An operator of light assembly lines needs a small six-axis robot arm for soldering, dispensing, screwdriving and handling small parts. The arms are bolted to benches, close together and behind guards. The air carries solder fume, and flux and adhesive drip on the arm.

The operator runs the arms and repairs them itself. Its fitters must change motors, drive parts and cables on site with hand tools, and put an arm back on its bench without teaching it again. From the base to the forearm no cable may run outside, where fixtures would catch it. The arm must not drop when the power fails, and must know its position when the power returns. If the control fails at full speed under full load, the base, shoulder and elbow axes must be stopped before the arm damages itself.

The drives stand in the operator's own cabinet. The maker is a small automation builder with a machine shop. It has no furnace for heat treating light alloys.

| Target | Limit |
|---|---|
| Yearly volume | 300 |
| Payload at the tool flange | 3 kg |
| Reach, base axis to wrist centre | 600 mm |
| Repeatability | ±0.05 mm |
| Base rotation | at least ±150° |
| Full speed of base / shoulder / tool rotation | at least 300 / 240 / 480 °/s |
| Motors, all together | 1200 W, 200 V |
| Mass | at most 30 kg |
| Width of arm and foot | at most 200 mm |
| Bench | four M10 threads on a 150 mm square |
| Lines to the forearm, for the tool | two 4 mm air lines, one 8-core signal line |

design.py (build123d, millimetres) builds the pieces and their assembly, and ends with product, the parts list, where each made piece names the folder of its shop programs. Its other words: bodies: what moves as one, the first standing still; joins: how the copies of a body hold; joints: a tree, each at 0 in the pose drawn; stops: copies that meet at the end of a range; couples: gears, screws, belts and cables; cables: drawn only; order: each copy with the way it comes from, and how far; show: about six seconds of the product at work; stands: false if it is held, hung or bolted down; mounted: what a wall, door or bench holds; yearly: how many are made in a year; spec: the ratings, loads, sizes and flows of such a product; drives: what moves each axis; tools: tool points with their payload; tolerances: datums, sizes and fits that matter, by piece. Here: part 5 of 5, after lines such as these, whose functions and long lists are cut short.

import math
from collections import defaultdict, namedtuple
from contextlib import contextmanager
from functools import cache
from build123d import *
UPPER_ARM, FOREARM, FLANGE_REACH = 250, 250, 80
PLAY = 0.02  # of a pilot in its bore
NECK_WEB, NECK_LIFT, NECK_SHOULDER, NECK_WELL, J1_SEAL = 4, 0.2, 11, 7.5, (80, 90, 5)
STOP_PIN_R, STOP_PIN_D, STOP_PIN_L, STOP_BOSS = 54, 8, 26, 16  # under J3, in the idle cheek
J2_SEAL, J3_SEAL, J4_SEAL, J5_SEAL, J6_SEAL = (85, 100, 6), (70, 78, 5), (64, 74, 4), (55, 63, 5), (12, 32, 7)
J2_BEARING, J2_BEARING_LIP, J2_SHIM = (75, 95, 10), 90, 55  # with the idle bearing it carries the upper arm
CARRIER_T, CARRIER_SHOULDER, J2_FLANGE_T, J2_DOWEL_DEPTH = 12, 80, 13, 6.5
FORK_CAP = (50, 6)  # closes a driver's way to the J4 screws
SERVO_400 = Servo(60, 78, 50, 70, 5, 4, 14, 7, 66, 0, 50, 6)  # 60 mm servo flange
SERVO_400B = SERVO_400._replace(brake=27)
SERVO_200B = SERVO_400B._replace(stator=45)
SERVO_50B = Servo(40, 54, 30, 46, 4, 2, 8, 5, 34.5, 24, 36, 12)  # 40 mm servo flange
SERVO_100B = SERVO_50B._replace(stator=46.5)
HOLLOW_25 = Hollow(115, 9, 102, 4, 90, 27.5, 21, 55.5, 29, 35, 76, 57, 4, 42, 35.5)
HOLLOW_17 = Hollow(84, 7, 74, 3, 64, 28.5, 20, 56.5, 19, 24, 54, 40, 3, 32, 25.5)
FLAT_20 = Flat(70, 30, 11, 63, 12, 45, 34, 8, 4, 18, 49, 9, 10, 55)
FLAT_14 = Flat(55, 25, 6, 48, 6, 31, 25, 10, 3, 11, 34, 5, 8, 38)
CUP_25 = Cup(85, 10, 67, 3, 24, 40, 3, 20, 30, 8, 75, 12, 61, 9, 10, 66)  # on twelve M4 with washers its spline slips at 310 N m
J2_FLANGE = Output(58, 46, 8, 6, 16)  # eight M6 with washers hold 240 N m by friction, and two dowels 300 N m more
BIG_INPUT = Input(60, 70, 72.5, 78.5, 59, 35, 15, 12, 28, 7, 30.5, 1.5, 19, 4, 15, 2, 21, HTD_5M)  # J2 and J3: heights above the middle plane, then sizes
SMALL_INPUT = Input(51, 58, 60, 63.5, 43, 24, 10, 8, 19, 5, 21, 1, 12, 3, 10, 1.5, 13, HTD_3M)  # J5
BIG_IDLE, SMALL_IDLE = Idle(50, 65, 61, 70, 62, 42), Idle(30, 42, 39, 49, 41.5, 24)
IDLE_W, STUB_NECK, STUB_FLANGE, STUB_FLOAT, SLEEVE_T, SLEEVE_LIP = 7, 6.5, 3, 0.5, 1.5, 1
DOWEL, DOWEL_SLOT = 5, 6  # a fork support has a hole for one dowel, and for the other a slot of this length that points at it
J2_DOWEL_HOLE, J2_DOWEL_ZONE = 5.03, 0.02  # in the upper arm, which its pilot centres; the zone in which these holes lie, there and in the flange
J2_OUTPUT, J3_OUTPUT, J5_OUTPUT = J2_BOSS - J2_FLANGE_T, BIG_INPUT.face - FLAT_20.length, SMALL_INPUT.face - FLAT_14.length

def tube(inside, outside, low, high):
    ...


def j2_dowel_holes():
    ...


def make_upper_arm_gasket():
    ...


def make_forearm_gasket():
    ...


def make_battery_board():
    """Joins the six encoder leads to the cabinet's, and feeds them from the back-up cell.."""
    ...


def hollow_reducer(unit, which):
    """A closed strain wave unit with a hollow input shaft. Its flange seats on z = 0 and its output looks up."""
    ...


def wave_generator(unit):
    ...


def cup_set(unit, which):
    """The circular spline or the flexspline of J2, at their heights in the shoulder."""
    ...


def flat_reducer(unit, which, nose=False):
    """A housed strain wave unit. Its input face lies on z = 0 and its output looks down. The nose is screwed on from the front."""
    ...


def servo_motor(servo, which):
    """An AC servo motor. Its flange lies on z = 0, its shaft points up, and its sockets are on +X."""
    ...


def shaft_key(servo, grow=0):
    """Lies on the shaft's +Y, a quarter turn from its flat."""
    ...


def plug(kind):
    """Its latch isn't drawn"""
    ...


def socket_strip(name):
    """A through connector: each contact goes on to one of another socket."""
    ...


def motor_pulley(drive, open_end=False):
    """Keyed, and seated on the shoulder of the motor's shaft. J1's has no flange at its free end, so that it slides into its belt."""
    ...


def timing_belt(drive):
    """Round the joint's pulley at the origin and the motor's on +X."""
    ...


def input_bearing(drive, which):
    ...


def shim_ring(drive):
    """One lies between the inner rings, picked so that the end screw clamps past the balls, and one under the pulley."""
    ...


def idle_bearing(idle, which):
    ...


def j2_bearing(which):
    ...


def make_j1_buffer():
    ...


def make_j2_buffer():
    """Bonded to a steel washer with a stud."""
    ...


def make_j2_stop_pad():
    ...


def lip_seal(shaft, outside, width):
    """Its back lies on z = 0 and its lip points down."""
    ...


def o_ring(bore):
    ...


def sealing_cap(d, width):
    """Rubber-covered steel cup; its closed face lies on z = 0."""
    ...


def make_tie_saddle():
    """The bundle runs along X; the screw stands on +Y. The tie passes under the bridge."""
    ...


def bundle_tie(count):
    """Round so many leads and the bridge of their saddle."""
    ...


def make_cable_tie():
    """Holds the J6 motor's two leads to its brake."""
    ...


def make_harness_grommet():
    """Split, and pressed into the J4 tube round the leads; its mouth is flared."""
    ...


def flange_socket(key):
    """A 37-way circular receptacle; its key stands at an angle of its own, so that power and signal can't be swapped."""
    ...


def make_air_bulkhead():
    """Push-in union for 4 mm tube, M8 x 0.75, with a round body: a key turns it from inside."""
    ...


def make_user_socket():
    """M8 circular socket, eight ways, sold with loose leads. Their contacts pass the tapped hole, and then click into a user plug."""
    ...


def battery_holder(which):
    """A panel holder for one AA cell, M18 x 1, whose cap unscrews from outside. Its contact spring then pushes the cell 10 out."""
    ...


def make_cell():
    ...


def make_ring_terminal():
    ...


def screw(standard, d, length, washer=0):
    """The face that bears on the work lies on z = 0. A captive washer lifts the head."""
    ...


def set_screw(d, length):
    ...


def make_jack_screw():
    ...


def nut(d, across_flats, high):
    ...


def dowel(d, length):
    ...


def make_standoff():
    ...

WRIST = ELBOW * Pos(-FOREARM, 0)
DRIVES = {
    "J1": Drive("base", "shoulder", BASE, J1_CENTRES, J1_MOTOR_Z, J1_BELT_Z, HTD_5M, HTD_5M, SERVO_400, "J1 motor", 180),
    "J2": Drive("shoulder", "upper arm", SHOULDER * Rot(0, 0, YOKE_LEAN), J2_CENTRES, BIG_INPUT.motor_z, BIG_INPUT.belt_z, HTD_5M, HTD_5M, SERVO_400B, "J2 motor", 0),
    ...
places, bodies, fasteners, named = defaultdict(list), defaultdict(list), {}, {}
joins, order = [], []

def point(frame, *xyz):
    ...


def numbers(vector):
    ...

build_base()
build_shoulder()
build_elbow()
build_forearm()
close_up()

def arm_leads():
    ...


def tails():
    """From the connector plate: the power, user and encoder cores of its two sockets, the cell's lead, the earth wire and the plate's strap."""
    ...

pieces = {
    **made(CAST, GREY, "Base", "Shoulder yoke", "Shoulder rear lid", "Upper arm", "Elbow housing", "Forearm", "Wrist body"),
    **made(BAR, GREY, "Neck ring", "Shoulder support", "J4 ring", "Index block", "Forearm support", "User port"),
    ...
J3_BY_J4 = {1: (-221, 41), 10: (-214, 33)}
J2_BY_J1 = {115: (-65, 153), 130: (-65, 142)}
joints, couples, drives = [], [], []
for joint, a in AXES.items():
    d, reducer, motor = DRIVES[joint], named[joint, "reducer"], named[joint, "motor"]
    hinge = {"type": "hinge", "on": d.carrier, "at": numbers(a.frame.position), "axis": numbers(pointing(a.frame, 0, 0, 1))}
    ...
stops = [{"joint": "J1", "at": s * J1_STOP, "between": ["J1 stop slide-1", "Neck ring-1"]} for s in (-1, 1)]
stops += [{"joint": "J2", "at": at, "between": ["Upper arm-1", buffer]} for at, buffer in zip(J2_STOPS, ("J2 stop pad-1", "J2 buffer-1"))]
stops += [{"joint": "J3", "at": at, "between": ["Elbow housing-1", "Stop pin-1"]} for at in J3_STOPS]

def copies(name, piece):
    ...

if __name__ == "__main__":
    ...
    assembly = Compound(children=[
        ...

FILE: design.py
        *copies("Upper arm gasket", make_upper_arm_gasket()),  # Upper arm gasket
        *copies("Forearm gasket", make_forearm_gasket()),  # Forearm gasket
        *copies("Battery board", make_battery_board()),  # Battery board
        *copies("J1 reducer housing", hollow_reducer(HOLLOW_25, "housing")),  # J1 reducer housing
        *copies("J1 reducer output", hollow_reducer(HOLLOW_25, "output")),  # J1 reducer output
        *copies("J1 reducer input shaft", hollow_reducer(HOLLOW_25, "input shaft")),  # J1 reducer input shaft
        *copies("J2 reducer circular spline", cup_set(CUP_25, "circular spline")),  # J2 reducer circular spline
        *copies("J2 reducer flexspline", cup_set(CUP_25, "flexspline")),  # J2 reducer flexspline
        *copies("J2 reducer wave generator", wave_generator(CUP_25)),  # J2 reducer wave generator
        *copies("J3 reducer circular spline", flat_reducer(FLAT_20, "circular spline")),  # J3 reducer circular spline
        *copies("J3 reducer bearing housing", flat_reducer(FLAT_20, "bearing housing")),  # J3 reducer bearing housing
        *copies("J3 reducer seal", flat_reducer(FLAT_20, "seal")),  # J3 reducer seal
        *copies("J3 reducer flexspline", flat_reducer(FLAT_20, "flexspline")),  # J3 reducer flexspline
        *copies("J3 reducer wave generator", flat_reducer(FLAT_20, "wave generator")),  # J3 reducer wave generator
        *copies("J4 reducer housing", hollow_reducer(HOLLOW_17, "housing")),  # J4 reducer housing
        *copies("J4 reducer output", hollow_reducer(HOLLOW_17, "output")),  # J4 reducer output
        *copies("J4 reducer input shaft", hollow_reducer(HOLLOW_17, "input shaft")),  # J4 reducer input shaft
        *copies("J5 reducer circular spline", flat_reducer(FLAT_14, "circular spline")),  # J5 reducer circular spline
        *copies("J5 reducer bearing housing", flat_reducer(FLAT_14, "bearing housing")),  # J5 reducer bearing housing
        *copies("J5 reducer seal", flat_reducer(FLAT_14, "seal")),  # J5 reducer seal
        *copies("J5 reducer flexspline", flat_reducer(FLAT_14, "flexspline")),  # J5 reducer flexspline
        *copies("J5 reducer wave generator", flat_reducer(FLAT_14, "wave generator")),  # J5 reducer wave generator
        *copies("J6 reducer circular spline", flat_reducer(FLAT_14, "circular spline", nose=True)),  # J6 reducer circular spline
        *copies("J6 reducer bearing housing", flat_reducer(FLAT_14, "bearing housing", nose=True)),  # J6 reducer bearing housing
        *copies("J6 reducer seal", flat_reducer(FLAT_14, "seal", nose=True)),  # J6 reducer seal
        *copies("J6 reducer flexspline", flat_reducer(FLAT_14, "flexspline", nose=True)),  # J6 reducer flexspline
        *copies("J6 reducer wave generator", flat_reducer(FLAT_14, "wave generator", nose=True)),  # J6 reducer wave generator
        *copies("J1 motor stator", servo_motor(SERVO_400, "stator")),  # J1 motor stator
        *copies("J1 motor rotor", servo_motor(SERVO_400, "rotor")),  # J1 motor rotor
        *copies("J1 motor encoder", servo_motor(SERVO_400, "encoder")),  # J1 motor encoder
        *copies("J2 motor stator", servo_motor(SERVO_400B, "stator")),  # J2 motor stator
        *copies("J2 motor rotor", servo_motor(SERVO_400B, "rotor")),  # J2 motor rotor
        *copies("J2 motor encoder", servo_motor(SERVO_400B, "encoder")),  # J2 motor encoder
        *copies("J2 motor brake", servo_motor(SERVO_400B, "brake")),  # J2 motor brake
        *copies("J3 motor stator", servo_motor(SERVO_200B, "stator")),  # J3 motor stator
        *copies("J3 motor rotor", servo_motor(SERVO_200B, "rotor")),  # J3 motor rotor
        *copies("J3 motor encoder", servo_motor(SERVO_200B, "encoder")),  # J3 motor encoder
        *copies("J3 motor brake", servo_motor(SERVO_200B, "brake")),  # J3 motor brake
        *copies("J4 motor stator", servo_motor(SERVO_100B, "stator")),  # J4 motor stator
        *copies("J4 motor rotor", servo_motor(SERVO_100B, "rotor")),  # J4 motor rotor
        *copies("J4 motor encoder", servo_motor(SERVO_100B, "encoder")),  # J4 motor encoder
        *copies("J4 motor brake", servo_motor(SERVO_100B, "brake")),  # J4 motor brake
        *copies("Wrist motor stator", servo_motor(SERVO_50B, "stator")),  # Wrist motor stator
        *copies("Wrist motor rotor", servo_motor(SERVO_50B, "rotor")),  # Wrist motor rotor
        *copies("Wrist motor encoder", servo_motor(SERVO_50B, "encoder")),  # Wrist motor encoder
        *copies("Wrist motor brake", servo_motor(SERVO_50B, "brake")),  # Wrist motor brake
        *copies("Motor plug", plug("Motor")),  # Motor plug
        *copies("Power plug", plug("Power")),  # Power plug
        *copies("Encoder plug", plug("Encoder")),  # Encoder plug
        *copies("User plug", plug("User")),  # User plug
        *copies("Header strip", socket_strip("Header strip")),  # Header strip
        *copies("User coupler", socket_strip("User coupler")),  # User coupler
        *copies("J1 motor pulley", motor_pulley(DRIVES["J1"], open_end=True)),  # J1 motor pulley
        *copies("Large motor pulley", motor_pulley(DRIVES["J2"])),  # Large motor pulley
        *copies("Small motor pulley", motor_pulley(DRIVES["J5"])),  # Small motor pulley
        *copies("J4 motor pulley", motor_pulley(DRIVES["J4"])),  # J4 motor pulley
        *copies("Large key", shaft_key(SERVO_400)),  # Large key
        *copies("Small key", shaft_key(SERVO_50B)),  # Small key
        *copies("J1 belt", timing_belt(DRIVES["J1"])),  # J1 belt
        *copies("J2 belt", timing_belt(DRIVES["J2"])),  # J2 belt
        *copies("J3 belt", timing_belt(DRIVES["J3"])),  # J3 belt
        *copies("J4 belt", timing_belt(DRIVES["J4"])),  # J4 belt
        *copies("J5 belt", timing_belt(DRIVES["J5"])),  # J5 belt
        *copies("Large input bearing inner ring", input_bearing(BIG_INPUT, "inner ring")),  # Large input bearing inner ring
        *copies("Large input bearing outer ring", input_bearing(BIG_INPUT, "outer ring")),  # Large input bearing outer ring
        *copies("Small input bearing inner ring", input_bearing(SMALL_INPUT, "inner ring")),  # Small input bearing inner ring
        *copies("Small input bearing outer ring", input_bearing(SMALL_INPUT, "outer ring")),  # Small input bearing outer ring
        *copies("Large shim ring", shim_ring(BIG_INPUT)),  # Large shim ring
        *copies("Small shim ring", shim_ring(SMALL_INPUT)),  # Small shim ring
        *copies("J2 bearing inner ring", j2_bearing("inner ring")),  # J2 bearing inner ring
        *copies("J2 bearing outer ring", j2_bearing("outer ring")),  # J2 bearing outer ring
        *copies("J2 shim ring", tube(BIG_IDLE.journal + 0.04, J2_SHIM, 0, STUB_FLOAT)),  # J2 shim ring
        *copies("Large idle bearing inner ring", idle_bearing(BIG_IDLE, "inner ring")),  # Large idle bearing inner ring
        *copies("Large idle bearing outer ring", idle_bearing(BIG_IDLE, "outer ring")),  # Large idle bearing outer ring
        *copies("Small idle bearing inner ring", idle_bearing(SMALL_IDLE, "inner ring")),  # Small idle bearing inner ring
        *copies("Small idle bearing outer ring", idle_bearing(SMALL_IDLE, "outer ring")),  # Small idle bearing outer ring
        *copies("J1 seal", lip_seal(*J1_SEAL)),  # J1 seal
        *copies("J2 seal", lip_seal(*J2_SEAL)),  # J2 seal
        *copies("J3 seal", lip_seal(*J3_SEAL)),  # J3 seal
        *copies("J4 seal", lip_seal(*J4_SEAL)),  # J4 seal
        *copies("J5 seal", lip_seal(*J5_SEAL)),  # J5 seal
        *copies("J6 seal", lip_seal(*J6_SEAL)),  # J6 seal
        *copies("O-ring 66", o_ring(CUP_25.o_ring)),  # O-ring 66
        *copies("O-ring 55", o_ring(FLAT_20.o_ring)),  # O-ring 55
        *copies("O-ring 38", o_ring(FLAT_14.o_ring)),  # O-ring 38
        *copies("Bore plug 18", sealing_cap(FLAT_20.bore, 3)),  # Bore plug 18
        *copies("Bore plug 16", sealing_cap(J2_FLANGE.bore, 3)),  # Bore plug 16
        *copies("Bore plug 11", sealing_cap(FLAT_14.bore, 3)),  # Bore plug 11
        *copies("Sealing cap", sealing_cap(*FORK_CAP)),  # Sealing cap
        *copies("J1 buffer", make_j1_buffer()),  # J1 buffer
        *copies("J2 buffer", make_j2_buffer()),  # J2 buffer
        *copies("J2 stop pad", make_j2_stop_pad()),  # J2 stop pad
        *copies("Tie saddle", make_tie_saddle()),  # Tie saddle
        *copies("Tie for 13 leads", bundle_tie(13)),  # Tie for 13 leads
        *copies("Tie for 11 leads", bundle_tie(11)),  # Tie for 11 leads
        *copies("Tie for 9 leads", bundle_tie(9)),  # Tie for 9 leads
        *copies("Tie for 2 leads", bundle_tie(2)),  # Tie for 2 leads
        *copies("Harness grommet", make_harness_grommet()),  # Harness grommet
        *copies("Cable tie", make_cable_tie()),  # Cable tie
        *copies("Power socket", flange_socket(90)),  # Power socket
        *copies("Signal socket", flange_socket(200)),  # Signal socket
        *copies("Air bulkhead", make_air_bulkhead()),  # Air bulkhead
        *copies("User socket", make_user_socket()),  # User socket
        *copies("Battery holder body", battery_holder("body")),  # Battery holder body
        *copies("Battery holder nut", battery_holder("nut")),  # Battery holder nut
        *copies("Battery holder spring", battery_holder("spring")),  # Battery holder spring
        *copies("Battery holder cap", battery_holder("cap")),  # Battery holder cap
        *copies("Cell", make_cell()),  # Cell
        *copies("Earth tag", make_ring_terminal()),  # Earth tag
        *copies("Standoff", make_standoff()),  # Standoff
        *copies("Dowel", dowel(DOWEL, 12)),  # Dowel
        *copies("Stop pin", dowel(STOP_PIN_D, STOP_PIN_L)),  # Stop pin
        *copies("Jack screw", make_jack_screw()),  # Jack screw
        *copies("Lock nut", nut(3, 5.5, 2.4)),  # Lock nut
        *copies("Saddle nut", nut(4, 7, 3.2)),  # Saddle nut
        *copies("Set screw M3", set_screw(3, 6)),  # Set screw M3
        *copies("Set screw M4", set_screw(4, 8)),  # Set screw M4
        *copies("Button screw M3x10", screw("ISO7380", 3, 10)),  # Button screw M3x10
        *copies("Button screw M3x6", screw("ISO7380", 3, 6)),  # Button screw M3x6
        *copies("Button screw M3x6 with washer", screw("ISO7380", 3, 6, 10)),  # Button screw M3x6 with washer
        *copies("Button screw M3x8", screw("ISO7380", 3, 8)),  # Button screw M3x8
        *copies("Button screw M4x12", screw("ISO7380", 4, 12)),  # Button screw M4x12
        *copies("Button screw M4x6 with washer", screw("ISO7380", 4, 6, 8)),  # Button screw M4x6 with washer
        *copies("Button screw M4x8", screw("ISO7380", 4, 8)),  # Button screw M4x8
        *copies("Button screw M4x8 with washer", screw("ISO7380", 4, 8, 15)),  # Button screw M4x8 with washer
        *copies("Cap screw M2.5x20", screw("ISO4762", 2.5, 20)),  # Cap screw M2.5x20
        *copies("Cap screw M3x10", screw("ISO4762", 3, 10)),  # Cap screw M3x10
        *copies("Cap screw M3x12", screw("ISO4762", 3, 12)),  # Cap screw M3x12
        *copies("Cap screw M3x16", screw("ISO4762", 3, 16)),  # Cap screw M3x16
        *copies("Cap screw M4x10", screw("ISO4762", 4, 10)),  # Cap screw M4x10
        *copies("Cap screw M4x12", screw("ISO4762", 4, 12)),  # Cap screw M4x12
        *copies("Cap screw M4x12 with washer", screw("ISO4762", 4, 12, 9)),  # Cap screw M4x12 with washer
        *copies("Cap screw M4x16", screw("ISO4762", 4, 16)),  # Cap screw M4x16
        *copies("Cap screw M4x20", screw("ISO4762", 4, 20)),  # Cap screw M4x20
        *copies("Cap screw M4x25 with washer", screw("ISO4762", 4, 25, 9)),  # Cap screw M4x25 with washer
        *copies("Cap screw M4x45", screw("ISO4762", 4, 45)),  # Cap screw M4x45
        *copies("Cap screw M4x8 with washer", screw("ISO4762", 4, 8, 8)),  # Cap screw M4x8 with washer
        *copies("Cap screw M5x12", screw("ISO4762", 5, 12)),  # Cap screw M5x12
        *copies("Cap screw M5x16", screw("ISO4762", 5, 16)),  # Cap screw M5x16
        *copies("Cap screw M6x12", screw("ISO4762", 6, 12)),  # Cap screw M6x12
        *copies("Cap screw M6x20 with washer", screw("ISO4762", 6, 20, 12)),  # Cap screw M6x20 with washer
    ])


def j2_dowel_tolerances(way, pilot_d):
    """The dowel holes of the J2 output lie true to its face and its pilot. way: the sense in which they go into the piece."""
    holes = [numbers((x, y, J2_OUTPUT + way * J2_DOWEL_DEPTH / 2)) for x, y in j2_dowel_holes()]
    return {"general": "ISO 2768-mK", "datums": [numbers((0, J2_FLANGE.out_pcd / 2, J2_OUTPUT)), numbers((0, pilot_d / 2, J2_OUTPUT + 1))],
            "features": [{"at": at, "size": "H7", "position": J2_DOWEL_ZONE} for at in holes]}


product = {
    "name": "Six-axis robot arm",
    "yearly": 300,
    "pieces": pieces,
    "bodies": dict(bodies),
    "joins": joins,  # each "snap" liner is a light press fit too, and the standoffs are clinched
    "joints": joints,
    "stops": stops,
    "couples": couples,
    "drives": drives,
    "tolerances": {"Upper arm": j2_dowel_tolerances(-1, J2_FLANGE.out_d), "J2 flange": j2_dowel_tolerances(1, J2_FLANGE.out_d - PLAY)},
    "tools": [{"on": "J6 reducer flexspline-1", "at": numbers(point(WRIST, -FLANGE_REACH, 0, 0)), "payload_kg": 3}],
    # The cabinet is left out. It holds six servo drivers on single-phase 200 to 240 V behind a 10 A breaker, a fused 24 V 3 A
    # supply, and the two-channel stop circuit. The arm works behind a guard, whose door switch lies in that circuit with the stop button.
    # A stop is of category 1: the drivers brake all six axes at peak torque (J1 from full speed at full reach in 0.2 s), and after
    # 0.4 s the contactors cut the drivers and the 24 V, so that the brakes of J2 to J6 close. J1 carries no weight and has no holding
    # brake; like the others, it has a dynamic brake in its driver, whose relay shorts the windings when the supply is cut or fails.
    # Motor rail, 200 V three-phase from each driver, by the power socket (7.5 A a pin), its tail's plug, the header strip and one screened black lead a motor:
    #   J1 and J2 2.5 A (7.5 A peak) and J3 1.5 A (4.5 A peak) on 0.5 mm2, J4 0.9 A (2.7 A peak), J5 and J6 0.6 A (1.8 A peak) on 0.25 mm2,
    #   all of fine-stranded ETFE robot wire.
    # Brake rail, 24 V from the drivers' brake outputs, in the same leads: J2 and J3 0.3 A each, J4 to J6 0.25 A each.
    # Encoder rail, 5 V 0.6 A from the drivers, with one RS-485 pair an axis: signal socket, thick grey lead, battery board,
    #   and one grey lead of screened twisted pairs to each encoder. The board joins the screens to the socket's shell, and by its standoffs to the base.
    # Back-up rail, 3.6 V 0.3 mA from the cell: red lead; fuse, resistor and diode on the board, whose 0.22 F last ten minutes without the cell.
    # Earth: the green wire from the power socket to its own screw on a bare seat of the base casting, and a strap from a second screw there
    #   to the connector plate. One core with the screen in each motor lead earths the motor's link
    #   through the zinc-plated steel motor plate, whose seat on the casting is bare; the J6 motor sits on the bare wrist body.
    # User lead, 24 V 1.5 A, from the signal socket by the header strip and the coupler in the forearm, and two 4 mm air lines at 6 bar, to the port on the forearm.
    "cables": arm_leads() + tails(),
    "order": order,
    "show": [
        {"move": {"J1": 60, "J2": 45, "J3": 5, "J5": 40}, "seconds": 1.3},
        {"move": {"J2": 62, "J3": 0, "J5": 28, "J6": 360}, "seconds": 1},
        {"move": {"J1": 10, "J2": -15, "J3": -35, "J4": 90, "J5": -50, "J6": 0}, "seconds": 1.3},
        {"move": {"J1": -60, "J2": 50, "J3": 0, "J4": 0, "J5": 40, "J6": -180}, "seconds": 1.3},
        {"move": {"J1": 0, "J2": 0, "J3": 0, "J5": 0, "J6": 0}, "seconds": 1.2},
    ],
    "stands": False,
    "mounted": ["Base-1"],
    "spec": {
        "grams": 25000,
        "volts": 200,
        "watts": 1200,
        "interlocks": [{"joint": joint, "range": list(allowed), "while": other, "beyond": turn}
                       for joint, other, limits in (("J3", "J4", J3_BY_J4), ("J2", "J1", J2_BY_J1)) for turn, allowed in limits.items()],
    },
}
